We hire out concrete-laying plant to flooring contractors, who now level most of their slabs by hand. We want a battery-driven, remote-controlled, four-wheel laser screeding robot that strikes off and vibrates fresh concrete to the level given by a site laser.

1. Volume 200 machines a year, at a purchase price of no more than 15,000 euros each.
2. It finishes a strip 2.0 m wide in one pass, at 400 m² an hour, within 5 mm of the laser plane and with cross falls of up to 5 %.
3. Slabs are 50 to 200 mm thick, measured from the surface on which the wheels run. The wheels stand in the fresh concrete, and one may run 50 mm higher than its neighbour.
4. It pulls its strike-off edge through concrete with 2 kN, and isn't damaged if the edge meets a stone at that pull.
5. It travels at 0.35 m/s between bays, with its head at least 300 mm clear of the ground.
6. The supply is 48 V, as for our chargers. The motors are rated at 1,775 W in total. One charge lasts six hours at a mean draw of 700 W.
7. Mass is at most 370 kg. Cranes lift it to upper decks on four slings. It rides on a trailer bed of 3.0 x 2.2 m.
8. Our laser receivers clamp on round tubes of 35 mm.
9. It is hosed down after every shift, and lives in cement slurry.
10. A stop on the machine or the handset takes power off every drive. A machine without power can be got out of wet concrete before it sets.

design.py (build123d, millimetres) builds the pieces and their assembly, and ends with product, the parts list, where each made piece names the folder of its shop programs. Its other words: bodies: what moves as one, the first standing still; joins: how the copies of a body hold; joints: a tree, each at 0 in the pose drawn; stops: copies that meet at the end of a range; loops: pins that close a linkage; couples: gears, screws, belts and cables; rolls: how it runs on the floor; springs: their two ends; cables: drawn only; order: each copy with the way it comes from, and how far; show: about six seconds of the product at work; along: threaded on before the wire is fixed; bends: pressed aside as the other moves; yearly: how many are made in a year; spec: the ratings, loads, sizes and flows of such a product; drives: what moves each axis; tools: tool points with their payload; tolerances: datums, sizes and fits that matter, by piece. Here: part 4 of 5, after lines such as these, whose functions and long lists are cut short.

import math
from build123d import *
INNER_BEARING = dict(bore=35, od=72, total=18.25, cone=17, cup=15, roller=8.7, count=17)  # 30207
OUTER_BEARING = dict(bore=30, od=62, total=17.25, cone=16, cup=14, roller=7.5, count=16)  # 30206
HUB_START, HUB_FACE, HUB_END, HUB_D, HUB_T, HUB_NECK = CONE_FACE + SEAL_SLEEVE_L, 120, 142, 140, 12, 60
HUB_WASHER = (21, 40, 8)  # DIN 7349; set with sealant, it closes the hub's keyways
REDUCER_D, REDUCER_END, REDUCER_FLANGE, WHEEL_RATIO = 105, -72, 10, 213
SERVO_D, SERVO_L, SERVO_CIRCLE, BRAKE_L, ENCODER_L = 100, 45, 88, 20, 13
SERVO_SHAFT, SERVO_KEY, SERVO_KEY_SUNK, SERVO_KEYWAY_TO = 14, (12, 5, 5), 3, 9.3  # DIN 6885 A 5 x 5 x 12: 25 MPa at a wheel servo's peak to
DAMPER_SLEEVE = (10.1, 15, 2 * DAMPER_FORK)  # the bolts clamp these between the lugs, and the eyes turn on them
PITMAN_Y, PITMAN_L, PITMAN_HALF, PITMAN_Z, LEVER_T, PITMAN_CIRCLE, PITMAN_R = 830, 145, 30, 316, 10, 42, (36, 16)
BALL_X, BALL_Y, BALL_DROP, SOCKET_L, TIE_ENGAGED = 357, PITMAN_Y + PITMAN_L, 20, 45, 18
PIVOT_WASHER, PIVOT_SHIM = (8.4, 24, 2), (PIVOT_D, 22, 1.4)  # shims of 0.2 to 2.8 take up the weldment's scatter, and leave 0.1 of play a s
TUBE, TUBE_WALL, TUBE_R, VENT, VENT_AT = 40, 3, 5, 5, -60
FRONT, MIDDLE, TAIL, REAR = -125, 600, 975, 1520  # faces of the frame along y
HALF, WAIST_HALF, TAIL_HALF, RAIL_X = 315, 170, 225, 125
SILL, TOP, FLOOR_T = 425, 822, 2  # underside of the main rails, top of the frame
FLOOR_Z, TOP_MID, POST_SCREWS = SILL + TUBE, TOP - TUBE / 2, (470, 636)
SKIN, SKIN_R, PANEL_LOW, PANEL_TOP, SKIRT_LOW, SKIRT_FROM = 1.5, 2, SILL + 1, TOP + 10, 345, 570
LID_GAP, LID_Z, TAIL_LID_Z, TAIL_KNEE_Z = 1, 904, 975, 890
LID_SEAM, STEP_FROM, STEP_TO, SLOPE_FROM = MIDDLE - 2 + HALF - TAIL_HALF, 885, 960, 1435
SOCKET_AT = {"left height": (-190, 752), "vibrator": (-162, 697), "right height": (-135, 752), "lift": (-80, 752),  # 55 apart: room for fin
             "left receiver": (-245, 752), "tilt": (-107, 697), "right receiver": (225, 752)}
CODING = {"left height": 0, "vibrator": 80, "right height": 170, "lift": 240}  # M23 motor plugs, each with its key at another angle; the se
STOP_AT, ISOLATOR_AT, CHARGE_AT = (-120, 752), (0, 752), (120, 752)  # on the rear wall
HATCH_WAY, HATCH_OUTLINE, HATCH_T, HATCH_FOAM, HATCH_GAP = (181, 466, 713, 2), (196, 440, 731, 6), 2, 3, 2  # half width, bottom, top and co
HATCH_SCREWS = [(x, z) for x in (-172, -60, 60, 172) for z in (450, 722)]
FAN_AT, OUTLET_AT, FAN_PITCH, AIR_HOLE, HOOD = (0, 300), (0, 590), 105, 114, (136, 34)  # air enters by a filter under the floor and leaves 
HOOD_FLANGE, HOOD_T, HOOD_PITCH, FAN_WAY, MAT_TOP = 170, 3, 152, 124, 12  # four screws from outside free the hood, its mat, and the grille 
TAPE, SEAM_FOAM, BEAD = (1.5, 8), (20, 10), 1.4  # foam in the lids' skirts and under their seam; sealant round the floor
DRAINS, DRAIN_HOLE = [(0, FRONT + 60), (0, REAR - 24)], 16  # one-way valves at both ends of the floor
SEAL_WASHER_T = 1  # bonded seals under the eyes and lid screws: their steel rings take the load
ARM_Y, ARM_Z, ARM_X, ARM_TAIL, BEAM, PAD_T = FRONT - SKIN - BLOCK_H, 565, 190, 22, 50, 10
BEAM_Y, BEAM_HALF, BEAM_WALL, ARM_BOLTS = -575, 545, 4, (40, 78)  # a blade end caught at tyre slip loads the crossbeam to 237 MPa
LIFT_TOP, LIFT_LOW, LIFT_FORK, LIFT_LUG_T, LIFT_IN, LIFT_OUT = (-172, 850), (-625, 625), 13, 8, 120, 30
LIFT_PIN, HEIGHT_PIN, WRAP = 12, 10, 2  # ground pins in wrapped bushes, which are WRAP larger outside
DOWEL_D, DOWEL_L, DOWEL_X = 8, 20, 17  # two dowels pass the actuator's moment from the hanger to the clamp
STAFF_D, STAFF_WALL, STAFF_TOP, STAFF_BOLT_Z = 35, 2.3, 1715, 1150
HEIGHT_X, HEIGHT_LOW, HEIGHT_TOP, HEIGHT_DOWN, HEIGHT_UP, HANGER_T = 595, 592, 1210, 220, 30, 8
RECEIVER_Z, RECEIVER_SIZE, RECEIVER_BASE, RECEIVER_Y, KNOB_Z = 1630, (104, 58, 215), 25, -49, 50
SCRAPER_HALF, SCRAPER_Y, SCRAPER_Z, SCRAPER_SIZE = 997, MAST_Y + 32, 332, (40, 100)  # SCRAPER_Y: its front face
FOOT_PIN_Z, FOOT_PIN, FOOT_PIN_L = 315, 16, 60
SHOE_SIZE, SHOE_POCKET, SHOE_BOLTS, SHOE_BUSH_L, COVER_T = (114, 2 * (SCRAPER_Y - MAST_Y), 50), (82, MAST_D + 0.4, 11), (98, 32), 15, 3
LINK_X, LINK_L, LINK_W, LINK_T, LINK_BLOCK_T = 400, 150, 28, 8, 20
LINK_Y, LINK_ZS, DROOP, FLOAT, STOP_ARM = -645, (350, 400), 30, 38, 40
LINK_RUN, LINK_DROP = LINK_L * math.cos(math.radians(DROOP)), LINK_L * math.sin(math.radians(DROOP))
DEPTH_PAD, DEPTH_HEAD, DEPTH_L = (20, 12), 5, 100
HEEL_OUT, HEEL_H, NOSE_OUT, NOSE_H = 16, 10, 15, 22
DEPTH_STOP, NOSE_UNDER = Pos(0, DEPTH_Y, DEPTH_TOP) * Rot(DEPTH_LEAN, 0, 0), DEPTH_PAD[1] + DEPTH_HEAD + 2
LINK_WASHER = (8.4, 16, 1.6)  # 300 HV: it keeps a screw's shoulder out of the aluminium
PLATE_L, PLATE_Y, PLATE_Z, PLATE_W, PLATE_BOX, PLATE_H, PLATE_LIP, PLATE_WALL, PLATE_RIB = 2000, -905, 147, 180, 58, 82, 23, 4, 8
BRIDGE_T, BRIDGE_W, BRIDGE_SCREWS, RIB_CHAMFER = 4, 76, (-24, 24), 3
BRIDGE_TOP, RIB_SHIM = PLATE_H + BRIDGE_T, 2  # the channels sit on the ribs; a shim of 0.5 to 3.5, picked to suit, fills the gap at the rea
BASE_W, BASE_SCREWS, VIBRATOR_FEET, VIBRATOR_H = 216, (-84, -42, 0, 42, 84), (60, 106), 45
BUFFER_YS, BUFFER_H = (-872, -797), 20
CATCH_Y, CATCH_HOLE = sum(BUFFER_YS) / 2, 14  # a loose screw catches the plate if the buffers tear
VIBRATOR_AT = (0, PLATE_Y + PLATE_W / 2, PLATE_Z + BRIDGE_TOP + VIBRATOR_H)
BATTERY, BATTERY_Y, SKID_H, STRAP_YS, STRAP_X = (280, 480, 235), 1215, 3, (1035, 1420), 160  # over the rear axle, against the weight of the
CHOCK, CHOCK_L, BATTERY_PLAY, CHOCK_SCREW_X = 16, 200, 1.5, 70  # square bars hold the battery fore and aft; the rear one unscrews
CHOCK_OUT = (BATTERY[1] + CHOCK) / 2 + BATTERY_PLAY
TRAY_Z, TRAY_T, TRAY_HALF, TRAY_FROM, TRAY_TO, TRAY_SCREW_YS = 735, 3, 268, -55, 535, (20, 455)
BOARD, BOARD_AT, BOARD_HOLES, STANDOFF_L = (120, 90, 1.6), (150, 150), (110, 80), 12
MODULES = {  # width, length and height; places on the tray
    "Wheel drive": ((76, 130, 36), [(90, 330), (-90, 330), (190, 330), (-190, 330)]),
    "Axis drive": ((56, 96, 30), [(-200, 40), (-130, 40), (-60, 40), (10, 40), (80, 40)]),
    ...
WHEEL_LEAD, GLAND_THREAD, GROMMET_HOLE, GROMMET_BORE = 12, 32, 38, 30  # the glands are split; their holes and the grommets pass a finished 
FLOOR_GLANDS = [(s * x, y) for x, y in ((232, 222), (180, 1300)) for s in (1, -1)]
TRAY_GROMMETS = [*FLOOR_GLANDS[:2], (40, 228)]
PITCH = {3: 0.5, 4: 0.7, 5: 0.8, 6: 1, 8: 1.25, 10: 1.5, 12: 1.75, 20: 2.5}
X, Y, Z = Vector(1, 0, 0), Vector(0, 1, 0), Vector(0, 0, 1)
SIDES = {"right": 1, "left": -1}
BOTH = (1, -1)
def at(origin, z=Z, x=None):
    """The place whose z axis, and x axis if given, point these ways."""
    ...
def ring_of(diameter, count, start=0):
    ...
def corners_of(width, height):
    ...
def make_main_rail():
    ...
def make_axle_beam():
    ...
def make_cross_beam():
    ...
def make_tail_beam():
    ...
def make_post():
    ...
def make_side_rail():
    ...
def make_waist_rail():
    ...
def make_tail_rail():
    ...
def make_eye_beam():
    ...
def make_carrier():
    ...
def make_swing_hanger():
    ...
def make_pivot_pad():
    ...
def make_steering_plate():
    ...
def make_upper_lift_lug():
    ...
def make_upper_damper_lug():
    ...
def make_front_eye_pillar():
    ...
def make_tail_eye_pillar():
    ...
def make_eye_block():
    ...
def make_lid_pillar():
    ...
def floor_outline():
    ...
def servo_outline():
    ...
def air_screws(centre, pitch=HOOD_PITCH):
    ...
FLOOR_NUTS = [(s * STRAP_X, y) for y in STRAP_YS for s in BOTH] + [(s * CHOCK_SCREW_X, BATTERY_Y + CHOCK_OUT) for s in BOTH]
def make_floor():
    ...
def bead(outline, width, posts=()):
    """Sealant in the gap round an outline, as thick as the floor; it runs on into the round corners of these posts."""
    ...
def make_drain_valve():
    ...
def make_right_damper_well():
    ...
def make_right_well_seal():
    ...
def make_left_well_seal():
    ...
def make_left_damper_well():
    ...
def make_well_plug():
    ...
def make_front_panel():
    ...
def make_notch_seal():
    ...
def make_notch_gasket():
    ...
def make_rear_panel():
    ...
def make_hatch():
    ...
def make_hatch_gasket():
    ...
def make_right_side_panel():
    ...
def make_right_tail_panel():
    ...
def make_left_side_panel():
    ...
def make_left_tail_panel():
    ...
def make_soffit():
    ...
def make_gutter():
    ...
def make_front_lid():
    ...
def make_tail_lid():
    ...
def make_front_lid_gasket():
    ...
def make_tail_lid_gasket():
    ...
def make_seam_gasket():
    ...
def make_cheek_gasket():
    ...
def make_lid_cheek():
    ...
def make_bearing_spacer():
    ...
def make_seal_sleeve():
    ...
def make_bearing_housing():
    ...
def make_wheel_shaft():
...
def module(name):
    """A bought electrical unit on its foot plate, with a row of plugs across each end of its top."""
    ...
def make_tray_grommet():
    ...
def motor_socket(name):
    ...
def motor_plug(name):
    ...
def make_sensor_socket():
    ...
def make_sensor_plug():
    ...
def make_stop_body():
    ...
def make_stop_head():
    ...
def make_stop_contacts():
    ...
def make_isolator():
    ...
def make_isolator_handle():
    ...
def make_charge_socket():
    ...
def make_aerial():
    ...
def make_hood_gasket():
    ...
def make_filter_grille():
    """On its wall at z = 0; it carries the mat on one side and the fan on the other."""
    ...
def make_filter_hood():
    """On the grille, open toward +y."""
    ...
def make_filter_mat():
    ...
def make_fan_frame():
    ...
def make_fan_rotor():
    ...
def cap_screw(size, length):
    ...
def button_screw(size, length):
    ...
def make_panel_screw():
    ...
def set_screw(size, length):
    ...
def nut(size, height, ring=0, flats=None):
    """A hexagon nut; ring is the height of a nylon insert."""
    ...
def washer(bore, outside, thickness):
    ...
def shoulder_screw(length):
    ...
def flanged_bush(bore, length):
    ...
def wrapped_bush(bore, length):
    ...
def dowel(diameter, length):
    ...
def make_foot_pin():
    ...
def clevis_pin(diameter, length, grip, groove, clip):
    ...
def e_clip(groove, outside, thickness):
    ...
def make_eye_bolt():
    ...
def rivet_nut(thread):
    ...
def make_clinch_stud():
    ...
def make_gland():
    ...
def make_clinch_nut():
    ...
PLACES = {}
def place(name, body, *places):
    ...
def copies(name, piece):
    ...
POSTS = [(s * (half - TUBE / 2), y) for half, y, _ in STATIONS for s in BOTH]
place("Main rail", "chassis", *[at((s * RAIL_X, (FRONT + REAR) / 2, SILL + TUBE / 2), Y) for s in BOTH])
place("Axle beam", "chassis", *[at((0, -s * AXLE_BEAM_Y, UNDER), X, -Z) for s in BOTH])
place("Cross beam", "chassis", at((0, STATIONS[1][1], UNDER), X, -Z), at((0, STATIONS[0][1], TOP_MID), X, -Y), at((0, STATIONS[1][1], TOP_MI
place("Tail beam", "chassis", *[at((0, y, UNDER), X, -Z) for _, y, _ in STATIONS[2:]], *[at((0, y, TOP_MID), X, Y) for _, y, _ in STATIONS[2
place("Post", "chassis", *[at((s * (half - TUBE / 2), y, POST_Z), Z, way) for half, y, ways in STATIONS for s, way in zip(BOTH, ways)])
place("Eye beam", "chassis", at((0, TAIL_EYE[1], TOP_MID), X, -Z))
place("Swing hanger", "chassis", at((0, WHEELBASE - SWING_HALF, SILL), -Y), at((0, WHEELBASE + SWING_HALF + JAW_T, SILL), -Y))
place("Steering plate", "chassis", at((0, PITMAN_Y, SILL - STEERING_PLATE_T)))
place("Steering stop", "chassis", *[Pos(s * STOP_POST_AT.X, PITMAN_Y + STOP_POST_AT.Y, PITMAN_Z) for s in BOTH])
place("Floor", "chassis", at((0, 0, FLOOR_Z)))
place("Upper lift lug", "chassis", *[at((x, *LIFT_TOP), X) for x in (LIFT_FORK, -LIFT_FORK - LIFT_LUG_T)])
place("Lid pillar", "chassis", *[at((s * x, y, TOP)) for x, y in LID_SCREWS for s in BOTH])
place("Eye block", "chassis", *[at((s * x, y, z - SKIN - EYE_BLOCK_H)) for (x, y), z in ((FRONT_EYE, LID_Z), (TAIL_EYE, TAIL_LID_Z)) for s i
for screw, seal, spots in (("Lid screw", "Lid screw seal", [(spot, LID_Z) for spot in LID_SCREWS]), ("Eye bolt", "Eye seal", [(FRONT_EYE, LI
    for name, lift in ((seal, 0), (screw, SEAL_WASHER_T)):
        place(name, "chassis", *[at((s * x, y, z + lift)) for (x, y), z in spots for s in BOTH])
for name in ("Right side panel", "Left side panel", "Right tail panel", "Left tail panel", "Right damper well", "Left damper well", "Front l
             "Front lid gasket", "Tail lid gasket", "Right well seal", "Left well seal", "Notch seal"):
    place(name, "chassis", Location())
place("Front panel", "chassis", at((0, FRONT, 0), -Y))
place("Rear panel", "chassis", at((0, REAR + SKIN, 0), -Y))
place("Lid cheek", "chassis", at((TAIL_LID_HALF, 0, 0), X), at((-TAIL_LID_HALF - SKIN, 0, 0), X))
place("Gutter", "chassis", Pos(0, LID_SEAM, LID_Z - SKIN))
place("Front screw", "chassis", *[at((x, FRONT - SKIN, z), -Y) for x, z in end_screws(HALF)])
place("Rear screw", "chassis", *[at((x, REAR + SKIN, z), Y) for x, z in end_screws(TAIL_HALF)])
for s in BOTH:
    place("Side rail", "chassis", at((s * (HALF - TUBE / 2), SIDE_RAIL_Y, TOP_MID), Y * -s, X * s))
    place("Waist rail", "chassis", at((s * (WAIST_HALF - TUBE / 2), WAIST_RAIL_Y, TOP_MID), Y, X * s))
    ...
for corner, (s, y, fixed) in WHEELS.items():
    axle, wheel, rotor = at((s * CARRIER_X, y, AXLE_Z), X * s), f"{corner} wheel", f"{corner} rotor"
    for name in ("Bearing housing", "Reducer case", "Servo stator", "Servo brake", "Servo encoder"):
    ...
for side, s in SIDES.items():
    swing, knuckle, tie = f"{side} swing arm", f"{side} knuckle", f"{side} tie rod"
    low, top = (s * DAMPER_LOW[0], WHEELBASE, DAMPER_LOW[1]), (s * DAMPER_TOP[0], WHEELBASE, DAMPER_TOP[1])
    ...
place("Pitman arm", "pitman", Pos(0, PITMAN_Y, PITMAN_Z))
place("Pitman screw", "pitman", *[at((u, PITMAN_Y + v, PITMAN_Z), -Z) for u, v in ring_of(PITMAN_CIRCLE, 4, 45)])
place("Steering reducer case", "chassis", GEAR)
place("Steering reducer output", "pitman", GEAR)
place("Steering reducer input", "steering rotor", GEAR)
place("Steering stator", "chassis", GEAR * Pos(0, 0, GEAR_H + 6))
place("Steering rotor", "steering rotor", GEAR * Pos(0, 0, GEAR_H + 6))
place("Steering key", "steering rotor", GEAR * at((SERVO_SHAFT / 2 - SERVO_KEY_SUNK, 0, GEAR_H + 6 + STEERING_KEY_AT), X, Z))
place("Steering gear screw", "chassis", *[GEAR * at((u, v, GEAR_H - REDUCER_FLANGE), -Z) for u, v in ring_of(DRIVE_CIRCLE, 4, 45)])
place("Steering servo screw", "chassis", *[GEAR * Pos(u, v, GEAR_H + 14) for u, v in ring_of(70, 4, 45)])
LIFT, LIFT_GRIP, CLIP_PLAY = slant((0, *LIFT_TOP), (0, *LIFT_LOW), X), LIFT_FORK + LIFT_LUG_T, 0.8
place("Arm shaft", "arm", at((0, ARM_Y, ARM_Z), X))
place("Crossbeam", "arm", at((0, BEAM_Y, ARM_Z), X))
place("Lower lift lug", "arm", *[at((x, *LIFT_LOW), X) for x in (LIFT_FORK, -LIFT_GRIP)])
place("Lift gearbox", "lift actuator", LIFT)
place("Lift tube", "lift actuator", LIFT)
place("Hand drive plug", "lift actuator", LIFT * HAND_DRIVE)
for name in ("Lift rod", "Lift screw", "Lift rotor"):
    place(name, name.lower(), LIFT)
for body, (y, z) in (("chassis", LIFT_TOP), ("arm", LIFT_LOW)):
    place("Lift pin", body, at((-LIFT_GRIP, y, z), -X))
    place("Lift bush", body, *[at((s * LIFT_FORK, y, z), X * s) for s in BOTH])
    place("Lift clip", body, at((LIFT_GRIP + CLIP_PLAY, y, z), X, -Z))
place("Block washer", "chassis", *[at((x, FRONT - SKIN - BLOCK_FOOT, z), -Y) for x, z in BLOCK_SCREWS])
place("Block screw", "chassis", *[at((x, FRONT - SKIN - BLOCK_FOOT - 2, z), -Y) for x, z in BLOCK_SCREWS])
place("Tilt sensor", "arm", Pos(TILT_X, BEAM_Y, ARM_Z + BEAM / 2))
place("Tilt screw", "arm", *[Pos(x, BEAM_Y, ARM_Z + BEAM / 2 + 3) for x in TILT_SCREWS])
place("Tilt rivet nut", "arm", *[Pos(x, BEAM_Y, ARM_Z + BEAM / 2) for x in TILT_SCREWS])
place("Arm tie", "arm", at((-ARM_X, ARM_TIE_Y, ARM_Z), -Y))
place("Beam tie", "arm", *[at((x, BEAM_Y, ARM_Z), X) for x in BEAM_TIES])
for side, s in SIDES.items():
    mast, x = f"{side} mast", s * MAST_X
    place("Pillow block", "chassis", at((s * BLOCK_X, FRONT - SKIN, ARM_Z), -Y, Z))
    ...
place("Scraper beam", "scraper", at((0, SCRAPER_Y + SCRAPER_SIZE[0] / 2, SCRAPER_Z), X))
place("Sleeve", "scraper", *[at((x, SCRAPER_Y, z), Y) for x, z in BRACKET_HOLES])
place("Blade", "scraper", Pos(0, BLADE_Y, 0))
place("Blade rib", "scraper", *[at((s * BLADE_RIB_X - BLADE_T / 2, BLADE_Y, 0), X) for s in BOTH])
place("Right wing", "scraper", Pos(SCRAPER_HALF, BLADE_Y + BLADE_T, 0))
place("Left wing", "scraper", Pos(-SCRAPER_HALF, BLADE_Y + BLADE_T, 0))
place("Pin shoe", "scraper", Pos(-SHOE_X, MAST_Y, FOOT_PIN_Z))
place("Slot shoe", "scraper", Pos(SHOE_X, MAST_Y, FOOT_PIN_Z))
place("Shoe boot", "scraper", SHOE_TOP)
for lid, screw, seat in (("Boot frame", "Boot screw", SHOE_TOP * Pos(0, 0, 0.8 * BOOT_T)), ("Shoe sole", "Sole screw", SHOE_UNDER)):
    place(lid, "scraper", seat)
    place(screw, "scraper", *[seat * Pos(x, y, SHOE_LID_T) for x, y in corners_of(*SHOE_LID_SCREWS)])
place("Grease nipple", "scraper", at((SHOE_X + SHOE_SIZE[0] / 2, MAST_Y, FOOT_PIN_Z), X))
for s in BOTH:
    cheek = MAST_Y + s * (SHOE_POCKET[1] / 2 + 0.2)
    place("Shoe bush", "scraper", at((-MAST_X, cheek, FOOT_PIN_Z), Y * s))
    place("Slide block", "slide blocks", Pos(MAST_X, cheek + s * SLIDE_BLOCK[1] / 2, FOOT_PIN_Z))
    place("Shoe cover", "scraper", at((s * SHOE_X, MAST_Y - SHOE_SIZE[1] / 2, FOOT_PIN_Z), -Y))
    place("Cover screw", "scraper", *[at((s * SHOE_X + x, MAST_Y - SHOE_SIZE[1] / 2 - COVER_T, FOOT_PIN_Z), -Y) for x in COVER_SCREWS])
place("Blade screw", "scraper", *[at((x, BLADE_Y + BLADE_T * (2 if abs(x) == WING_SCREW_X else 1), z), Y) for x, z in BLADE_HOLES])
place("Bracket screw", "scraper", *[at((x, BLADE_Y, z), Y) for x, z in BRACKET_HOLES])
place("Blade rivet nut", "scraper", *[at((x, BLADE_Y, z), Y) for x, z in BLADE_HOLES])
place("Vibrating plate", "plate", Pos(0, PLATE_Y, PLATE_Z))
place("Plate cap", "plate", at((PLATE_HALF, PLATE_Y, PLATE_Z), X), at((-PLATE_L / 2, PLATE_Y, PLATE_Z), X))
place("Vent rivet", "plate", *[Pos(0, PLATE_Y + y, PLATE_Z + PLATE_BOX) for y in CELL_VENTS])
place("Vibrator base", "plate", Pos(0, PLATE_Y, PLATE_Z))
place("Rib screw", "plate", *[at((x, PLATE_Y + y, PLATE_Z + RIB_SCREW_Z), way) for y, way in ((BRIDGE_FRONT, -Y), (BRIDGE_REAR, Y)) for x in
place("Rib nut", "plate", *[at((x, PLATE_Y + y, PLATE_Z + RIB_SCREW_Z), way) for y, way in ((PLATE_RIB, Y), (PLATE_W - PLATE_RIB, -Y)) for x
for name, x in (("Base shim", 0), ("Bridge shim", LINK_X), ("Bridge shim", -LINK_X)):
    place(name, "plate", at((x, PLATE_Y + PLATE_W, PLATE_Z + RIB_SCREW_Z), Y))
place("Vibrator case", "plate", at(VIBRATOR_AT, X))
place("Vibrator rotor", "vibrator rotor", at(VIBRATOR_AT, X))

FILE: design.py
for x, y in corners_of(*VIBRATOR_FEET):
    place("Vibrator bolt", "plate", Pos(x, VIBRATOR_AT[1] + y, PLATE_Z + BRIDGE_TOP + 8))
    place("Vibrator nut", "plate", at((x, VIBRATOR_AT[1] + y, PLATE_Z + BRIDGE_TOP - BRIDGE_T), -Z))
LINK_SEAT, LINK_PLAY = LINK_BLOCK_T / 2 + LINK_WASHER[2], 1.4  # the play: the bush's flange and its running gap
LINKS = {}
for side, s in SIDES.items():
    place("Scraper plug", "scraper", at((s * SCRAPER_HALF, SCRAPER_Y + SCRAPER_SIZE[0] / 2, SCRAPER_Z), X * s))
    place("Link bracket", "scraper", at((s * LINK_X - LINK_BLOCK_T / 2, LINK_Y, LINK_ZS[0]), X))
    place("Stop screw", "scraper", at((s * (LINK_X - LINK_SEAT), LINK_Y + LINK_STOP[0], LINK_ZS[0] + LINK_STOP[1]), X * -s))
    for name in ("Depth screw", "Depth pad"):
        place(name, "scraper", Pos(s * LINK_X, 0, 0) * DEPTH_STOP * Pos(0, 0, -DEPTH_PAD[1] - DEPTH_HEAD))
    place("Depth nut", "scraper", Pos(s * LINK_X, 0, 0) * DEPTH_STOP * at((0, 0, -NOSE_UNDER - NOSE_H), -Z))
    place("Link foot", "plate", at((s * LINK_X - LINK_BLOCK_T / 2, FOOT_Y, FOOT_Z), X))
    place("Link bridge", "plate", Pos(s * LINK_X, PLATE_Y, PLATE_Z))
    place("Vibrator cover", "plate", at(VIBRATOR_AT, X * s))
    place("Buffer", "plate", *[Pos(s * LINK_X, y, PLATE_Z + BRIDGE_TOP) for y in BUFFER_YS])
    place("Catch screw", "plate", at((s * LINK_X, CATCH_Y, FOOT_Z + FOOT_SOLE - LINK_WASHER[2]), -Z))
    place("Buffer screw", "plate", *[at((s * LINK_X, y, PLATE_Z + BRIDGE_TOP - BRIDGE_T), -Z) for y in BUFFER_YS])
    for level, z, out in (("lower", LINK_ZS[0], X * -s), ("upper", LINK_ZS[1], X * s)):
        link = f"{side} {level} link"
        root, tip = LINKS[link] = [Vector(s * LINK_X, y, h) + out * LINK_SEAT for y, h in ((LINK_Y, z), (FOOT_Y, z - LINK_DROP))]
        place("Link", link, at((root + tip) / 2 + out * LINK_PLAY, out, tip - root))
        for body, pivot in (("scraper", root), ("plate", tip)):
            place("Link bush", link, at(pivot + out * LINK_PLAY, -out))
            place("Link screw", body, at(pivot, out))
for body, spot in PLACES["Link screw"] + PLACES["Stop screw"]:
    place("Link washer", body, spot * Pos(0, 0, -LINK_WASHER[2]))
place("Catch washer", "plate", *[spot * Pos(0, 0, -LINK_WASHER[2]) for _, spot in PLACES["Catch screw"]])

place("Battery", "chassis", Pos(0, BATTERY_Y, BATTERY_Z))
place("Battery chock", "chassis", at((0, BATTERY_Y - CHOCK_OUT, FLOOR_Z + FLOOR_T + CHOCK / 2), X))
place("Battery stop", "chassis", at((0, BATTERY_Y + CHOCK_OUT, FLOOR_Z + FLOOR_T + CHOCK / 2), X, Z))
place("Battery stop screw", "chassis", *[Pos(x, y, FLOOR_Z + FLOOR_T + CHOCK) for x, y in FLOOR_NUTS[4:]])
place("Battery strap", "chassis", *[Pos(0, y, FLOOR_Z + FLOOR_T) for y in STRAP_YS])
place("Strap pad", "chassis", *[Pos(0, y, FLOOR_Z + FLOOR_T + STRAP_H) for y in STRAP_YS])
place("Strap screw", "chassis", *[Pos(s * STRAP_X, y, FLOOR_Z + FLOOR_T + STRAP_T) for y in STRAP_YS for s in BOTH])
place("Clinch nut", "chassis", *[at((x, y, FLOOR_Z), -Z) for x, y in FLOOR_NUTS])
place("Floor seal", "chassis", Pos(0, 0, FLOOR_Z))
place("Servo seal", "chassis", Pos(0, 0, FLOOR_Z))
place("Notch gasket", "chassis", Pos(0, FRONT - SKIN, TOP))
place("Drain valve", "chassis", *[Pos(x, y, FLOOR_Z + FLOOR_T) for x, y in DRAINS])
place("Seam gasket", "chassis", Pos(0, LID_SEAM, LID_Z - 0.2))
HATCH_Y = REAR + SKIN + HATCH_GAP
place("Hatch", "chassis", at((0, HATCH_Y + HATCH_T, 0), -Y))
place("Hatch gasket", "chassis", at((0, HATCH_Y, 0), -Y))
place("Hatch screw", "chassis", *[at((x, HATCH_Y + HATCH_T, z), Y) for x, z in HATCH_SCREWS])
place("Hatch nut", "chassis", *[at((x, REAR, z), -Y) for x, z in HATCH_SCREWS])
place("Tray screw", "chassis", *[Pos(s * (HALF - TUBE / 2), y, TOP + TRAY_T) for s in BOTH for y in TRAY_SCREW_YS])
for name, (_, spots) in MODULES.items():
    place(name, "chassis", *[Pos(x, y, TRAY_Z) for x, y in spots])
place("Module stud", "chassis", *[Pos(x, y, TRAY_Z - TRAY_T) for x, y in MODULE_STUDS])
place("Module nut", "chassis", *[Pos(x, y, TRAY_Z + 3) for x, y in MODULE_STUDS])
BOARD_Z = TRAY_Z - TRAY_T + STANDOFF_L
place("Standoff", "chassis", *[Pos(x, y, TRAY_Z - TRAY_T) for x, y in STANDOFFS])
place("Controller", "chassis", Pos(*BOARD_AT, BOARD_Z))
place("Board screw", "chassis", *[Pos(x, y, BOARD_Z + BOARD[2]) for x, y in STANDOFFS])
place("Tray grommet", "chassis", *[Pos(x, y, TRAY_Z) for x, y in TRAY_GROMMETS])
place("Floor gland", "chassis", *[at((x, y, FLOOR_Z), -Z) for x, y in FLOOR_GLANDS])
place("Gland nut", "chassis", *[Pos(x, y, FLOOR_Z + FLOOR_T) for x, y in FLOOR_GLANDS])
place("Frame rivet nut", "chassis", *[spot * Pos(0, 0, -sheet) for name, sheet in (("Side screw", SKIN), ("Front screw", SKIN), ("Rear screw", SKIN), ("Tray screw", TRAY_T))
                                      for _, spot in PLACES[name]])
PORTS = [*(name.capitalize() for name in CODING), "Sensor"]
for name, (x, z) in SOCKET_AT.items():
    for part in ("socket", "plug"):
        place(f"{name.capitalize() if name in CODING else 'Sensor'} {part}", "chassis", at((x, FRONT - SKIN, z), -Y))
    place("Motor socket nut" if name in CODING else "Socket nut", "chassis", at((x, FRONT, z), Y))
for (x, z), names in ((STOP_AT, ("Stop body", "Stop head", "Stop contacts")), (ISOLATOR_AT, ("Isolator", "Isolator handle")), (CHARGE_AT, ("Charge socket",))):
    for name in names:
        place(name, "chassis", at((x, REAR + SKIN, z), Y))
    place("Panel nut", "chassis", at((x, REAR + SKIN, z), Y) if "Isolator" in names else at((x, REAR, z), -Y))
for name in ("Fan frame", "Fan rotor"):
    place(name, "chassis", Pos(*FAN_AT, FLOOR_Z))
place("Fan screw", "chassis", *[Pos(x, y, FLOOR_Z + 25) for x, y in air_screws(FAN_AT, FAN_PITCH)])
FILTER = ("Filter grille", "Filter hood", "Filter mat", "Hood gasket")
for seat, wall in ((at((*FAN_AT, FLOOR_Z), -Z), FLOOR_T), (at((OUTLET_AT[0], HATCH_Y + HATCH_T, OUTLET_AT[1]), Y), HATCH_T)):
    for name in FILTER:
        place(name, "chassis", seat)
    place("Hood screw", "chassis", *[seat * Pos(x, y, 2 * HOOD_T) for x, y in air_screws((0, 0))])
    place("Hood nut", "chassis", *[seat * at((x, y, -wall), -Z) for x, y in air_screws((0, 0))])

if __name__ == "__main__":
    assembly = Compound(children=[
        *copies("Main rail", make_main_rail()),  # Main rail
        *copies("Axle beam", make_axle_beam()),  # Axle beam
        *copies("Cross beam", make_cross_beam()),  # Cross beam
        *copies("Tail beam", make_tail_beam()),  # Tail beam
        *copies("Post", make_post()),  # Post
        *copies("Eye beam", make_eye_beam()),  # Eye beam
        *copies("Swing hanger", make_swing_hanger()),  # Swing hanger
        *copies("Steering plate", make_steering_plate()),  # Steering plate
        *copies("Steering stop", make_steering_stop()),  # Steering stop
        *copies("Floor", make_floor()),  # Floor
        *copies("Upper lift lug", make_upper_lift_lug()),  # Upper lift lug
        *copies("Lid pillar", make_lid_pillar()),  # Lid pillar
        *copies("Lid screw", button_screw(6, 12)),  # Lid screw
        *copies("Eye bolt", make_eye_bolt()),  # Eye bolt
        *copies("Eye seal", washer(12, 30, SEAL_WASHER_T)),  # Eye seal
        *copies("Lid screw seal", washer(6, 11, SEAL_WASHER_T)),  # Lid screw seal
        *copies("Right side panel", make_right_side_panel()),  # Right side panel
        *copies("Left side panel", make_left_side_panel()),  # Left side panel
        *copies("Right tail panel", make_right_tail_panel()),  # Right tail panel
        *copies("Left tail panel", make_left_tail_panel()),  # Left tail panel
        *copies("Front lid", make_front_lid()),  # Front lid
        *copies("Tail lid", make_tail_lid()),  # Tail lid
        *copies("Right damper well", make_right_damper_well()),  # Right damper well
        *copies("Left damper well", make_left_damper_well()),  # Left damper well
        *copies("Well plug", make_well_plug()),  # Well plug
        *copies("Soffit", make_soffit()),  # Soffit
        *copies("Gutter", make_gutter()),  # Gutter
        *copies("Tray", make_tray()),  # Tray
        *copies("Front panel", make_front_panel()),  # Front panel
        *copies("Rear panel", make_rear_panel()),  # Rear panel
        *copies("Lid cheek", make_lid_cheek()),  # Lid cheek
        *copies("Front screw", make_panel_screw()),  # Front screw
        *copies("Rear screw", make_panel_screw()),  # Rear screw
        *copies("Side rail", make_side_rail()),  # Side rail
        *copies("Waist rail", make_waist_rail()),  # Waist rail
        *copies("Tail rail", make_tail_rail()),  # Tail rail
        *copies("Carrier", make_carrier()),  # Carrier
        *copies("Pivot pad", make_pivot_pad()),  # Pivot pad
        *copies("Upper damper lug", make_upper_damper_lug()),  # Upper damper lug
        *copies("Front eye pillar", make_front_eye_pillar()),  # Front eye pillar
        *copies("Tail eye pillar", make_tail_eye_pillar()),  # Tail eye pillar
        *copies("Eye block", make_eye_block()),  # Eye block
        *copies("Side screw", make_panel_screw()),  # Side screw
        *copies("Aerial", make_aerial()),  # Aerial
        *copies("Aerial nut", nut(12, 3, flats=15)),  # Aerial nut
        *copies("Bearing housing", make_bearing_housing()),  # Bearing housing
        *copies("Reducer case", make_reducer_case()),  # Reducer case
        *copies("Servo stator", make_servo_stator()),  # Servo stator
        *copies("Servo brake", make_servo_brake()),  # Servo brake
        *copies("Servo encoder", make_servo_encoder()),  # Servo encoder
        *copies("Wheel shaft", make_wheel_shaft()),  # Wheel shaft
        *copies("Hub", make_hub()),  # Hub
        *copies("Reducer output", make_reducer_output()),  # Reducer output
        *copies("Reducer input", make_reducer_input()),  # Reducer input
        *copies("Servo rotor", make_servo_rotor()),  # Servo rotor
        *copies("Servo key", make_key(*SERVO_KEY)),  # Servo key
        *copies("Inner bearing cup", bearing_cup(INNER_BEARING)),  # Inner bearing cup
        *copies("Inner bearing cone", bearing_cone(INNER_BEARING)),  # Inner bearing cone
        *copies("Outer bearing cup", bearing_cup(OUTER_BEARING)),  # Outer bearing cup
        *copies("Outer bearing cone", bearing_cone(OUTER_BEARING)),  # Outer bearing cone
        *copies("Hub seal", make_hub_seal()),  # Hub seal
        *copies("Bearing spacer", make_bearing_spacer()),  # Bearing spacer
        *copies("Seal sleeve", make_seal_sleeve()),  # Seal sleeve
        *copies("Reducer screw", cap_screw(8, 35)),  # Reducer screw
        *copies("Servo screw", cap_screw(5, 55)),  # Servo screw
        *copies("Key", make_key()),  # Key
        *copies("Hub washer", washer(*HUB_WASHER)),  # Hub washer
        *copies("Hub nut", nut(20, 18, 6)),  # Hub nut
        *copies("Wheel stud", make_wheel_stud()),  # Wheel stud
        *copies("Wheel nut", nut(10, 8.4, 3)),  # Wheel nut
        *copies("Rim", make_rim()),  # Rim
        *copies("Tyre", make_tyre()),  # Tyre
        *copies("Swing plate", make_swing_plate()),  # Swing plate
        *copies("Swing jaw", make_swing_jaw()),  # Swing jaw
        *copies("Swing post", make_swing_post()),  # Swing post
        *copies("Swing bar", make_swing_bar()),  # Swing bar
        *copies("Lower damper lug", make_lower_damper_lug()),  # Lower damper lug
        *copies("Swing bush", flanged_bush(16, 12)),  # Swing bush
        *copies("Swing shim", washer(*PIVOT_SHIM)),  # Swing shim
        *copies("Swing pin", make_pivot_pin()),  # Swing pin
        *copies("Swing washer", washer(*PIVOT_WASHER)),  # Swing washer
        *copies("Swing screw", cap_screw(8, 40)),  # Swing screw
        *copies("Kingpin bush", flanged_bush(16, 12)),  # Kingpin bush
        *copies("Kingpin shim", washer(*PIVOT_SHIM)),  # Kingpin shim
        *copies("Kingpin", make_pivot_pin()),  # Kingpin
        *copies("Kingpin washer", washer(*PIVOT_WASHER)),  # Kingpin washer
        *copies("Kingpin screw", cap_screw(8, 40)),  # Kingpin screw
        *copies("Knuckle", make_knuckle()),  # Knuckle
        *copies("Steering arm", make_steering_arm()),  # Steering arm
        *copies("Tie rod", make_tie_rod()),  # Tie rod
        *copies("Ball stud", make_ball_stud()),  # Ball stud
        *copies("Ball socket", make_ball_socket()),  # Ball socket
        *copies("Jam nut", nut(12, 6)),  # Jam nut
        *copies("Stud nut", nut(12, 6)),  # Stud nut
        *copies("Damper body", make_damper_body()),  # Damper body
        *copies("Damper rod", make_damper_rod()),  # Damper rod
        *copies("Damper spring", make_damper_spring()),  # Damper spring
        *copies("Damper sleeve", washer(*DAMPER_SLEEVE)),  # Damper sleeve
        *copies("Damper bolt", cap_screw(10, 55)),  # Damper bolt
        *copies("Damper nut", nut(10, 8.4, 3)),  # Damper nut
        *copies("Weld nut", nut(10, 8, flats=17)),  # Weld nut
        *copies("Pitman arm", make_pitman_arm()),  # Pitman arm
        *copies("Pitman screw", cap_screw(8, 20)),  # Pitman screw
        *copies("Steering reducer case", make_steering_reducer_case()),  # Steering reducer case
        *copies("Steering reducer output", make_steering_reducer_output()),  # Steering reducer output
        *copies("Steering reducer input", make_steering_reducer_input()),  # Steering reducer input
        *copies("Steering stator", make_steering_stator()),  # Steering stator
        *copies("Steering rotor", make_steering_rotor()),  # Steering rotor
        *copies("Steering key", make_key(*SERVO_KEY)),  # Steering key
        *copies("Steering gear screw", cap_screw(8, 20)),  # Steering gear screw
        *copies("Steering servo screw", cap_screw(5, 16)),  # Steering servo screw
        *copies("Arm shaft", make_arm_shaft()),  # Arm shaft
        *copies("Crossbeam", make_crossbeam()),  # Crossbeam
        *copies("Lower lift lug", make_lower_lift_lug()),  # Lower lift lug
        *copies("Lift gearbox", make_lift_gearbox()),  # Lift gearbox
        *copies("Lift tube", make_lift_tube()),  # Lift tube
        *copies("Hand drive plug", make_hand_drive_plug()),  # Hand drive plug
        *copies("Lift rod", make_lift_rod()),  # Lift rod
        *copies("Lift screw", make_lift_screw()),  # Lift screw
        *copies("Lift rotor", make_lift_rotor()),  # Lift rotor
        *copies("Lift pin", clevis_pin(LIFT_PIN, 48, 2 * LIFT_GRIP + CLIP_PLAY, 9, 1.1)),  # Lift pin
        *copies("Lift clip", e_clip(9, 18.5, 1.1)),  # Lift clip
        *copies("Lift bush", wrapped_bush(LIFT_PIN, LIFT_LUG_T)),  # Lift bush
        *copies("Block washer", washer(10.5, 20, 2)),  # Block washer
        *copies("Block screw", cap_screw(10, 30)),  # Block screw
        *copies("Tilt sensor", make_tilt_sensor()),  # Tilt sensor
        *copies("Tilt screw", cap_screw(5, 16)),  # Tilt screw
        *copies("Pillow block", make_pillow_block()),  # Pillow block
        *copies("Pillow ring", make_pillow_ring()),  # Pillow ring
        *copies("Ring set screw", set_screw(6, 6)),  # Ring set screw
        *copies("Arm", make_arm()),  # Arm
        *copies("Arm plug", tube_plug(BEAM, BEAM, BEAM_WALL)),  # Arm plug
        *copies("Arm flange", make_arm_flange()),  # Arm flange
        *copies("Beam flange", make_beam_flange()),  # Beam flange
        *copies("Arm screw", cap_screw(10, 20)),  # Arm screw
        *copies("Guide pad", make_guide_pad()),  # Guide pad
        *copies("Guide block", make_guide_block()),  # Guide block
        *copies("Guide tube", make_guide_tube()),  # Guide tube
        *copies("Guide collar", make_guide_collar()),  # Guide collar
        *copies("Collar set screw", set_screw(6, 8)),  # Collar set screw
        *copies("Guide bush", make_guide_bush()),  # Guide bush
        *copies("Wiper", make_wiper()),  # Wiper
        *copies("Actuator foot", make_actuator_foot()),  # Actuator foot
        *copies("Guide screw", cap_screw(8, 80)),  # Guide screw
        *copies("Height housing", make_height_housing()),  # Height housing
        *copies("Height motor", make_height_motor()),  # Height motor
        *copies("Height rod", make_height_rod()),  # Height rod
        *copies("Height screw", make_height_screw()),  # Height screw
        *copies("Height rotor", make_height_rotor()),  # Height rotor
        *copies("Height pin", clevis_pin(HEIGHT_PIN, 27, HEIGHT_ROD + CLIP_PLAY, 8, 1)),  # Height pin
        *copies("Height clip", e_clip(8, 16, 1)),  # Height clip
        *copies("Height bush", wrapped_bush(HEIGHT_PIN, HANGER_T)),  # Height bush
        *copies("Mast", make_mast()),  # Mast
        *copies("Foot pin", make_foot_pin()),  # Foot pin
        *copies("Mast clamp", make_mast_clamp()),  # Mast clamp
        *copies("Pinch screw", cap_screw(8, 45)),  # Pinch screw
        *copies("Hanger", make_hanger()),  # Hanger
        *copies("Hanger screw", cap_screw(6, 20)),  # Hanger screw
        *copies("Hanger dowel", dowel(DOWEL_D, DOWEL_L)),  # Hanger dowel
        *copies("Staff", make_staff()),  # Staff
        *copies("Staff plug", make_staff_plug()),  # Staff plug
        *copies("Foot set screw", set_screw(8, 10)),  # Foot set screw
        *copies("Staff bolt", cap_screw(6, 45)),  # Staff bolt
        *copies("Staff nut", nut(6, 5.2, 1.8)),  # Staff nut
        *copies("Receiver base", make_receiver_base()),  # Receiver base
        *copies("Receiver window", make_receiver_window()),  # Receiver window
        *copies("Receiver display", make_receiver_display()),  # Receiver display
        *copies("Receiver knob", make_receiver_knob()),  # Receiver knob
        *copies("Dust cap", make_dust_cap()),  # Dust cap
        *copies("Scraper beam", make_scraper_beam()),  # Scraper beam
        *copies("Sleeve", make_sleeve()),  # Sleeve
        *copies("Blade", make_blade()),  # Blade
        *copies("Blade rib", make_blade_rib()),  # Blade rib
        *copies("Right wing", make_right_wing()),  # Right wing
        *copies("Left wing", make_left_wing()),  # Left wing
        *copies("Pin shoe", make_pin_shoe()),  # Pin shoe
        *copies("Slot shoe", make_slot_shoe()),  # Slot shoe

        *copies("Shoe bush", wrapped_bush(FOOT_PIN, SHOE_BUSH_L)),  # Shoe bush
        *copies("Slide block", make_slide_block()),  # Slide block
        *copies("Shoe cover", make_shoe_cover()),  # Shoe cover
        *copies("Shoe sole", make_shoe_sole()),  # Shoe sole
        *copies("Shoe boot", make_shoe_boot()),  # Shoe boot
        *copies("Boot frame", make_boot_frame()),  # Boot frame
        *copies("Sole screw", button_screw(4, 8)),  # Sole screw
        *copies("Boot screw", button_screw(4, 10)),  # Boot screw
        *copies("Grease nipple", make_grease_nipple()),  # Grease nipple
        *copies("Cover screw", button_screw(6, 12)),  # Cover screw
        *copies("Blade screw", button_screw(6, 20)),  # Blade screw
        *copies("Bracket screw", cap_screw(8, 55)),  # Bracket screw
        *copies("Vibrating plate", make_vibrating_plate()),  # Vibrating plate
        *copies("Plate cap", make_plate_cap()),  # Plate cap
        *copies("Vent rivet", make_vent_rivet()),  # Vent rivet
        *copies("Vibrator base", make_vibrator_base()),  # Vibrator base
        *copies("Rib screw", cap_screw(6, 20)),  # Rib screw
        *copies("Rib nut", make_clinch_nut()),  # Rib nut
        *copies("Bridge shim", make_bridge_shim()),  # Bridge shim
        *copies("Base shim", make_base_shim()),  # Base shim
        *copies("Vibrator case", make_vibrator_case()),  # Vibrator case
        *copies("Vibrator rotor", make_vibrator_rotor()),  # Vibrator rotor
        *copies("Vibrator bolt", cap_screw(8, 25)),  # Vibrator bolt
        *copies("Vibrator nut", nut(8, 6.8, 2.4)),  # Vibrator nut
        *copies("Scraper plug", tube_plug(*SCRAPER_SIZE, TUBE_WALL)),  # Scraper plug
        *copies("Link bracket", make_link_bracket()),  # Link bracket
        *copies("Stop screw", shoulder_screw(10)),  # Stop screw
        *copies("Depth screw", make_depth_screw()),  # Depth screw
        *copies("Depth pad", make_depth_pad()),  # Depth pad
        *copies("Depth nut", nut(10, 5)),  # Depth nut
        *copies("Catch screw", shoulder_screw(30)),  # Catch screw
        *copies("Link foot", make_link_foot()),  # Link foot
        *copies("Link bridge", make_link_bridge()),  # Link bridge
        *copies("Vibrator cover", make_vibrator_cover()),  # Vibrator cover
        *copies("Buffer", make_buffer()),  # Buffer
        *copies("Buffer screw", button_screw(8, 10)),  # Buffer screw
        *copies("Link", make_link()),  # Link
        *copies("Link bush", flanged_bush(10, 9)),  # Link bush
        *copies("Link screw", shoulder_screw(10)),  # Link screw
        *copies("Link washer", washer(*LINK_WASHER)),  # Link washer
        *copies("Catch washer", washer(*LINK_WASHER)),  # Catch washer
        *copies("Battery", make_battery()),  # Battery
        *copies("Battery chock", make_battery_chock()),  # Battery chock
        *copies("Battery stop", make_battery_stop()),  # Battery stop
        *copies("Battery stop screw", button_screw(6, 25)),  # Battery stop screw
        *copies("Battery strap", make_battery_strap()),  # Battery strap
        *copies("Strap screw", button_screw(6, 10)),  # Strap screw
        *copies("Clinch nut", make_clinch_nut()),  # Clinch nut
        *copies("Tray screw", button_screw(6, 16)),  # Tray screw
        *copies("Wheel drive", module("Wheel drive")),  # Wheel drive
        *copies("Axis drive", module("Axis drive")),  # Axis drive
        *copies("Bus block", module("Bus block")),  # Bus block
        *copies("Converter", module("Converter")),  # Converter
        *copies("Contactor", module("Contactor")),  # Contactor
        *copies("Safety relay", module("Safety relay")),  # Safety relay
        *copies("Fuse", module("Fuse")),  # Fuse
        *copies("Radio", module("Radio")),  # Radio
        *copies("Gyroscope", module("Gyroscope")),  # Gyroscope
        *copies("Module stud", make_clinch_stud()),  # Module stud
        *copies("Module nut", nut(4, 3.2, 1.8)),  # Module nut
        *copies("Standoff", washer(3, 4.2, STANDOFF_L)),  # Standoff
        *copies("Controller", make_controller()),  # Controller
        *copies("Board screw", cap_screw(3, 6)),  # Board screw
        *copies("Tray grommet", make_tray_grommet()),  # Tray grommet
        *copies("Floor gland", make_gland()),  # Floor gland
        *copies("Gland nut", nut(GLAND_THREAD, 5, flats=36)),  # Gland nut
        *copies("Frame rivet nut", rivet_nut(6)),  # Frame rivet nut
        *copies("Blade rivet nut", rivet_nut(6)),  # Blade rivet nut
        *copies("Tilt rivet nut", rivet_nut(5)),  # Tilt rivet nut
        *copies("Strap pad", make_strap_pad()),  # Strap pad
        *copies("Arm tie", make_arm_tie()),  # Arm tie
        *copies("Beam tie", make_beam_tie()),  # Beam tie
        *copies("Left height socket", motor_socket("left height")),  # Left height socket
        *copies("Left height plug", motor_plug("left height")),  # Left height plug
        *copies("Vibrator socket", motor_socket("vibrator")),  # Vibrator socket
        *copies("Vibrator plug", motor_plug("vibrator")),  # Vibrator plug
        *copies("Right height socket", motor_socket("right height")),  # Right height socket
        *copies("Right height plug", motor_plug("right height")),  # Right height plug
        *copies("Lift socket", motor_socket("lift")),  # Lift socket
        *copies("Lift plug", motor_plug("lift")),  # Lift plug
        *copies("Motor socket nut", nut(25, 4, flats=30)),  # Motor socket nut
        *copies("Sensor socket", make_sensor_socket()),  # Sensor socket
        *copies("Sensor plug", make_sensor_plug()),  # Sensor plug
        *copies("Socket nut", nut(16, 4, flats=19)),  # Socket nut
        *copies("Stop body", make_stop_body()),  # Stop body
        *copies("Stop head", make_stop_head()),  # Stop head
        *copies("Stop contacts", make_stop_contacts()),  # Stop contacts
        *copies("Panel nut", nut(22, 5, flats=27)),  # Panel nut
        *copies("Isolator", make_isolator()),  # Isolator
        *copies("Isolator handle", make_isolator_handle()),  # Isolator handle
        *copies("Charge socket", make_charge_socket()),  # Charge socket
        *copies("Fan frame", make_fan_frame()),  # Fan frame
        *copies("Fan rotor", make_fan_rotor()),  # Fan rotor
        *copies("Fan screw", button_screw(4, 35)),  # Fan screw
        *copies("Filter hood", make_filter_hood()),  # Filter hood
        *copies("Filter grille", make_filter_grille()),  # Filter grille
        *copies("Hood nut", make_clinch_nut()),  # Hood nut
        *copies("Filter mat", make_filter_mat()),  # Filter mat
        *copies("Hood gasket", make_hood_gasket()),  # Hood gasket
        *copies("Hood screw", make_panel_screw()),  # Hood screw
        *copies("Hatch", make_hatch()),  # Hatch
        *copies("Hatch gasket", make_hatch_gasket()),  # Hatch gasket
        *copies("Hatch screw", button_screw(6, 12)),  # Hatch screw
        *copies("Hatch nut", make_clinch_nut()),  # Hatch nut
        *copies("Floor seal", bead(floor_outline(), BEAD, POSTS)),  # Floor seal
        *copies("Servo seal", bead(servo_outline(), 2)),  # Servo seal
        *copies("Right well seal", make_right_well_seal()),  # Right well seal
        *copies("Left well seal", make_left_well_seal()),  # Left well seal
        *copies("Notch seal", make_notch_seal()),  # Notch seal
        *copies("Notch gasket", make_notch_gasket()),  # Notch gasket
        *copies("Drain valve", make_drain_valve()),  # Drain valve
        *copies("Seam gasket", make_seam_gasket()),  # Seam gasket
        *copies("Cheek gasket", make_cheek_gasket()),  # Cheek gasket
        *copies("Front lid gasket", make_front_lid_gasket()),  # Front lid gasket
        *copies("Tail lid gasket", make_tail_lid_gasket()),  # Tail lid gasket
    ])

# ---------------------------------------------------------------- what the pieces are
BLACK, GREY, ORANGE = "#161718 paint", "#4d5a62 paint", "#ea531c paint"
S235, S355, SHEET, C45, HARD, ALLOY = "mild steel S235", "structural steel S355", "steel DC01", "steel C45", "stainless steel 420", "aluminium 6061-T6"
MADE = {
    (S235, BLACK): ["Lid pillar", "Floor", "Battery chock", "Battery stop", "Swing post", "Swing bar", "Arm shaft", "Scraper beam", "Sleeve",
                    "Shoe cover", "Shoe sole", "Boot frame", "Right wing", "Left wing", "Link bridge", "Vibrator base"],
    (S355, BLACK): ["Main rail", "Axle beam", "Cross beam", "Tail beam", "Post", "Side rail", "Waist rail", "Tail rail", "Eye beam", "Front eye pillar", "Tail eye pillar", "Eye block", "Carrier", "Swing hanger", "Pivot pad", "Steering plate",
                    "Upper lift lug", "Upper damper lug", "Swing plate", "Swing jaw", "Lower damper lug", "Knuckle", "Steering arm", "Pitman arm", "Arm flange", "Beam flange", "Guide pad",
                    "Lower lift lug", "Hanger", "Actuator foot", "Link", "Blade", "Blade rib", "Steering stop", "Arm", "Crossbeam", "Pin shoe"],
    ("stainless steel 304", BLACK): ["Slot shoe"],
    (SHEET, BLACK): ["Right damper well", "Left damper well"],
    (SHEET, GREY): ["Front panel", "Rear panel", "Right side panel", "Left side panel", "Right tail panel", "Left tail panel", "Soffit", "Hatch"],
    (SHEET, ORANGE): ["Front lid", "Tail lid", "Lid cheek", "Gutter"],
    (SHEET, "zinc steel"): ["Battery strap", "Bridge shim", "Base shim"],
    ("ductile iron", BLACK): ["Bearing housing"],
    ("ductile iron", "#a3231c paint"): ["Hub"],
    (C45, "zinc steel"): ["Tie rod"],
    (C45, "bright steel"): ["Bearing spacer"],
    (HARD, "ground steel"): ["Seal sleeve", "Kingpin", "Swing pin"],
    ("phosphor bronze", "bronze"): ["Slide block"],
    ("alloy steel 42CrMo4", "blackened steel"): ["Wheel shaft"],
    ("alloy steel 42CrMo4", "chrome"): ["Mast"],
    (ALLOY, BLACK): ["Guide block", "Guide tube", "Link bracket", "Link foot"],
    (ALLOY, "aluminium"): ["Guide collar", "Mast clamp", "Staff"],
    ("aluminium 6063-T6", BLACK): ["Vibrating plate"],
    ("aluminium 5052-H32", BLACK): ["Plate cap"],
    ("aluminium 5052-H32", "aluminium"): ["Tray"],
    ("foam", "black rubber"): ["Hatch gasket"],
    ("FR4", "green"): ["Controller"],
}
STANDARD = {  # every screw without a lock nut is set with medium threadlocker
    "ISO7380 M6x10": ["Strap screw"], "ISO7380 M6x12": ["Lid screw", "Cover screw", "Hatch screw"], "ISO7380 M6x25": ["Battery stop screw"], "ISO7380 M4x8": ["Sole screw"], "ISO7380 M4x10": ["Boot screw"],
    "ISO7380 M6x16": ["Tray screw"], "ISO7380 M6x20": ["Blade screw"],
    "ISO7380 M8x10": ["Buffer screw"], "ISO7380 M4x35": ["Fan screw"], "ISO4762 M3x6": ["Board screw"], "ISO4762 M5x16": ["Steering servo screw", "Tilt screw"], "ISO4762 M5x55": ["Servo screw"],
    "ISO4762 M6x20": ["Hanger screw", "Rib screw"], "ISO4762 M6x45": ["Staff bolt"], "ISO4762 M8x20": ["Pitman screw", "Steering gear screw"], "ISO4762 M8x25": ["Vibrator bolt"],
    "ISO4762 M8x35": ["Reducer screw"], "ISO4762 M8x45": ["Pinch screw"], "ISO4762 M8x55": ["Bracket screw"], "ISO4762 M8x80": ["Guide screw"], "ISO4762 M10x20": ["Arm screw"],
    "ISO4762 M10x30": ["Block screw"], "ISO4762 M10x55": ["Damper bolt"], "ISO4762 M8x40": ["Swing screw", "Kingpin screw"], "ISO4026 M6x6": ["Ring set screw"], "ISO4026 M6x8": ["Collar set screw"],
    "ISO4026 M8x10": ["Foot set screw"], "ISO2338 8x20": ["Hanger dowel"], "ISO7040 M20": ["Hub nut"], "ISO7040 M10": ["Wheel nut", "Damper nut"], "ISO7040 M8": ["Vibrator nut"],
    "ISO7040 M6": ["Staff nut"], "ISO10511 M4": ["Module nut"], "ISO4035 M10": ["Depth nut"], "ISO4035 M12": ["Jam nut", "Stud nut"], "ISO7089 M10": ["Block washer"], "ISO7089 M8": ["Link washer", "Catch washer"],
    "DIN6799 9": ["Lift clip"], "DIN6799 8": ["Height clip"], "CLINCH M6": ["Clinch nut", "Hatch nut", "Hood nut", "Rib nut"], "STUD M4x12": ["Module stud"], "STANDOFF M3x12": ["Standoff"],
}


def thread(male, size, start, end, pitch=None):
    return {"male": male, "d": size, "pitch": pitch or PITCH[size], "from": list(start), "to": list(end)}


def axial(male, size, start, end, spots=((0, 0),), pitch=None):
    return [thread(male, size, (*spot, start), (*spot, end), pitch) for spot in spots]


LINED = ("bronze and PTFE on steel", "tin-plated steel")
STEEL, PLASTIC, RUBBER = ("steel", "zinc steel"), ("PA6", "black plastic"), ("rubber", "black rubber")
GROUND, DARK, BRIGHT = ("bearing steel 100Cr6", "ground steel"), ("steel", BLACK), ("aluminium", "aluminium")
UNITS = {  # as sold: its parts, each with material, finish, grams and threads
    "all-terrain wheel, tyre 720 x 160 on a steel rim 14 x 5, 4 x 110": {"Tyre": (*RUBBER, 8200), "Rim": (*DARK, 4600)},
    "taper roller bearing 30207, 35 x 72 x 18.25": {"Inner bearing cup": (*GROUND, 106), "Inner bearing cone": (*GROUND, 214)},
    "taper roller bearing 30206, 30 x 62 x 17.25": {"Outer bearing cup": (*GROUND, 76), "Outer bearing cone": (*GROUND, 154)},
    "rotary shaft seal 40 x 62 x 7, type AS, nbr": {"Hub seal": (*RUBBER, 27)},
    "parallel key DIN6885 A 8 x 7 x 45, steel C45": {"Key": (C45, "bright steel", 19)},
    "knurled wheel stud M10 x 29, 10.9": {"Wheel stud": (*STEEL, 28, axial(True, 10, HUB_T - 1, 29))},
    "two-stage cycloidal reducer 213:1, 250 N m, IP65, back-drivable, input 14 H7 with keyway 5, motor recess 70 H7, hollow output 30 with two keyways": {
        "Reducer case": (*DARK, 2500, axial(False, 5, REDUCER_END, REDUCER_END + 12, ring_of(SERVO_CIRCLE, 4, 45))), "Reducer output": (*GROUND, 1250), "Reducer input": (*GROUND, 65)},
    "flat brushless servo motor 48 V 300 W, 2000 rpm, 1.43 N m, up to 2200 rpm at half torque, spigot 70 h7, keyed shaft 14, with encoder and spring brake with latching hand release, IP67": {
        "Servo stator": ("aluminium and copper", BLACK, 1350), "Servo rotor": (*GROUND, 520), "Servo brake": (*DARK, 420), "Servo encoder": (*PLASTIC, 60),
        "Servo key": (C45, "bright steel", 2)},
    "planetary reducer 320:1, 160 N m, IP65, input 14 H7 with keyway 5, motor recess 50 H7, output flange with its own bearing": {
        "Steering reducer case": (*DARK, 3300, axial(False, 5, GEAR_H + 6, GEAR_H - 6, ring_of(70, 4, 45))),
        "Steering reducer output": (*GROUND, 1200, axial(False, 8, 0, 14, ring_of(PITMAN_CIRCLE, 4, 45))), "Steering reducer input": (*GROUND, 250)},
    "brushless servo motor 48 V 150 W, 3000 rpm, 0.48 N m, IP67, flange 60, spigot 50 h7, keyed shaft 14, with spring brake and multi-turn absolute encoder": {
        "Steering stator": ("aluminium and copper", BLACK, 950), "Steering rotor": (*GROUND, 350), "Steering key": (C45, "bright steel", 2)},
    "angle ball joint M12, ball 19, greased": {"Ball stud": (*STEEL, 55, axial(True, 12, BALL_DROP, BALL_DROP + 18)),
                                               "Ball socket": (*STEEL, 85, [thread(False, 12, (SOCKET_L, 0, 0), (SOCKET_L - TIE_ENGAGED - 5, 0, 0))])},
    "coil-over damper 258 between eyes, stroke 40, spring 20 N/mm, free length 197": {
        "Damper body": (*DARK, 500), "Damper rod": (*DARK, 240), "Damper spring": ("spring steel", "#c01c1c paint", 390), "Damper sleeve": (*STEEL, 20)},
    "flanged composite bush 16 x 18 x 12, flange 24": {"Swing bush": (*LINED, 6), "Kingpin bush": (*LINED, 6)},
    "flanged composite bush 10 x 12 x 9, flange 18": {"Link bush": (*LINED, 3)},
    "wrapped composite bush 30 x 34 x 20, PTFE-lined, friction 0.12 at most": {"Guide bush": (*LINED, 30)},
    "wrapped composite bush 16 x 18 x 15": {"Shoe bush": (*LINED, 6)},
    "wrapped composite bush 12 x 14 x 8": {"Lift bush": (*LINED, 2.4)},
    "wrapped composite bush 10 x 12 x 8": {"Height bush": (*LINED, 2)},
    "rod wiper 30 x 40 x 5, metal case, polyurethane": {"Wiper": (*RUBBER, 9)},
    "oblong lever bellows for a 30 mm rod, neck moulded 28, flange 114 x 63, 40 mm of side travel, NBR": {"Shoe boot": ("rubber NBR", "black rubber", 20)},
    "grease nipple DIN71412 A M6, stainless": {"Grease nipple": ("stainless steel", "stainless steel", 3, axial(True, 6, 0, -5.5))},
    "pack of hardened shim rings DIN988 16 x 22, 1.4 thick": {"Swing shim": (*GROUND, 2), "Kingpin shim": (*GROUND, 2)},
    "large washer ISO7093 M8, 8.4 x 24 x 2": {"Swing washer": (*STEEL, 6), "Kingpin washer": (*STEEL, 6)},
    "shoulder screw 10 x 10, M8, ISO 7379, 12.9": {name: ("alloy steel 12.9", "zinc steel", 20, axial(True, 8, 0, -13)) for name in ("Link screw", "Stop screw")},
    "shoulder screw 10 x 30, M8, ISO 7379, 12.9": {"Catch screw": ("alloy steel 12.9", "zinc steel", 33, axial(True, 8, 0, -13))},
    "hinge pin 16 f7 x 60, hardened and ground stainless, one end tapped M8": {"Foot pin": (HARD, "ground steel", 88)},
    "flanged button head screw ISO 7380-2 M6 x 16, zinc-plated": {f"{name} screw": (*STEEL, 5, axial(True, 6, 0, -16)) for name in ("Side", "Front", "Rear", "Hood")},
    "thick washer DIN7349 M20, 21 x 40 x 8": {"Hub washer": (*STEEL, 57)},
    "hexagon weld nut DIN929 M10": {"Weld nut": (*DARK, 10, axial(False, 10, 0, 8))},
    "blanking grommet 20 for 1.5 mm sheet, EPDM": {"Well plug": (*RUBBER, 2)},
    "blind rivet nut M6, countersunk head, sheet 1.5-4, steel": {name: (*STEEL, 3.4, axial(False, 6, -4.7, -11.2)) for name in ("Frame rivet nut", "Blade rivet nut")},
    "blind rivet nut M5, countersunk head, sheet 1.5-4, steel": {"Tilt rivet nut": (*STEEL, 1.6, axial(False, 5, -4.3, -9.8))},
    "closed-end blind rivet ISO 15975, 4.8 x 8, aluminium, set in sealant": {"Vent rivet": (*BRIGHT, 0.5)},
    "cable tie 4.8 x 300, black nylon, 220 N": {"Arm tie": ("PA66", "black plastic", 2), "Beam tie": ("PA66", "black plastic", 2)},
    "self-adhesive EPDM foam tape 30 x 4": {"Strap pad": ("foam", "black rubber", 5)},
    "self-adhesive closed-cell EPDM foam tape 8 x 1.5": {"Front lid gasket": ("foam", "black rubber", 4), "Tail lid gasket": ("foam", "black rubber", 4)},
    "self-adhesive closed-cell EPDM foam strip 20 x 10": {"Seam gasket": ("foam", "black rubber", 13), "Notch gasket": ("foam", "black rubber", 2.4)},
    "self-adhesive closed-cell EPDM foam lip profile 16 x 2.5": {"Cheek gasket": ("foam", "black rubber", 0.5)},
    "bead of neutral-cure silicone sealant": {
        f"{name} seal": ("silicone", "black rubber", grams) for name, grams in (("Floor", 14), ("Servo", 1), ("Right well", 3), ("Left well", 3), ("Notch", 2.5))},
    "push-in duckbill drain valve 16 for 2 mm sheet, EPDM": {"Drain valve": (*RUBBER, 2)},
    "hose-proof hood for a 120 mm fan, with grille, washable filter mat and foam seal, sleeved screw holes, IP56": {
        "Filter grille": ("ASA", "dark grey plastic", 70, axial(False, 4, 0, MAT_TOP - 1, corners_of(FAN_PITCH, FAN_PITCH))), "Filter hood": ("ASA", "dark grey plastic", 115),
        "Filter mat": ("foam", "black rubber", 4), "Hood gasket": ("foam", "black rubber", 0.5)},
    "cast pedestal ball bearing unit, series 205, bore 25": {"Pillow block": ("cast iron", BLACK, 715), "Pillow ring": (*GROUND, 86, [thread(False, 6, (16.8, 0, 14.8), (12.5, 0, 14.8))])},
    "electric linear actuator 48 V 150 W, 4000 N, 10 mm/s, stroke 150, worm gearbox 20:1, self-locking lead screw Tr16 x 4, hand drive, multi-turn absolute encoder, two end switches, IP66": {
        "Lift gearbox": ("aluminium and steel", BLACK, 1600, [thread(False, 10, HAND_DRIVE.position, HAND_DRIVE.position + Y * 7, 1)]), "Hand drive plug": (*STEEL, 6, axial(True, 10, 0, -6, pitch=1)),
        "Lift tube": (*BRIGHT, 330), "Lift rod": ("hard-chromed steel C45", "chrome", 850),
        "Lift screw": (*GROUND, 500), "Lift rotor": ("steel and copper", "copper", 470)},
    "electric linear actuator 48 V 100 W, 1500 N, 40 mm/s, stroke 250, gearbox 6.25:1, ball screw 16 x 5, brake, multi-turn absolute encoder, two end switches, IP66": {
        "Height housing": ("aluminium and steel", BLACK, 900), "Height motor": ("aluminium and copper", "aluminium", 260), "Height rod": ("steel", "blackened steel", 620),
        "Height screw": (*GROUND, 620), "Height rotor": (*GROUND, 180)},
    "grooved clevis pin 12 f7 x 48, hardened and ground stainless": {"Lift pin": (HARD, "ground steel", 52)},
    "grooved clevis pin 10 f7 x 27, hardened and ground stainless": {"Height pin": (HARD, "ground steel", 24)},
    "tilt sensor, two axes, 24 V, CAN, IP67": {"Tilt sensor": (*BRIGHT, 180)},
    "laser receiver 360 degrees, 24 V, CAN, with mast clamp, IP67": {
        "Receiver base": ("aluminium", BLACK, 520, [thread(False, 8, (28, 0, KNOB_Z), (STAFF_D / 2, 0, KNOB_Z))]), "Receiver window": ("PC", "#5c0d18 plastic", 750),
        "Receiver display": ("PC", "#e8322c plastic", 20), "Receiver knob": (*STEEL, 40, axial(True, 8, 0, 20))},
    "dust cap for a round plug, on its chain": {"Dust cap": (*PLASTIC, 6)},
    "ribbed tube plug 50 x 50": {"Arm plug": ("LDPE", "black plastic", 14)},
    "ribbed tube plug 100 x 40": {"Scraper plug": ("LDPE", "black plastic", 22)},
    "ribbed tube plug 35": {"Staff plug": ("LDPE", "black plastic", 6)},
    "bonded rubber isolator 30 x 20, M8 male and female": {"Buffer": ("rubber NR on steel ends", "black rubber", 48, axial(True, 8, BUFFER_H, BUFFER_H + 20) + axial(False, 8, 0, 7))},
    "stop screw M10 x 100, blackened stainless, with bonded rubber pad 20 x 12, 57 Shore A": {
        "Depth screw": ("stainless steel", "blackened steel", 62, axial(True, 10, 0, -DEPTH_L)), "Depth pad": ("rubber NR", "black rubber", 4)},
    "vibration motor 48 V 75 W, 3000 rpm, 1 kN, IP66": {"Vibrator case": ("aluminium and copper", ORANGE, 1300), "Vibrator cover": ("stainless steel", "stainless steel", 90), "Vibrator rotor": (*GROUND, 850)},
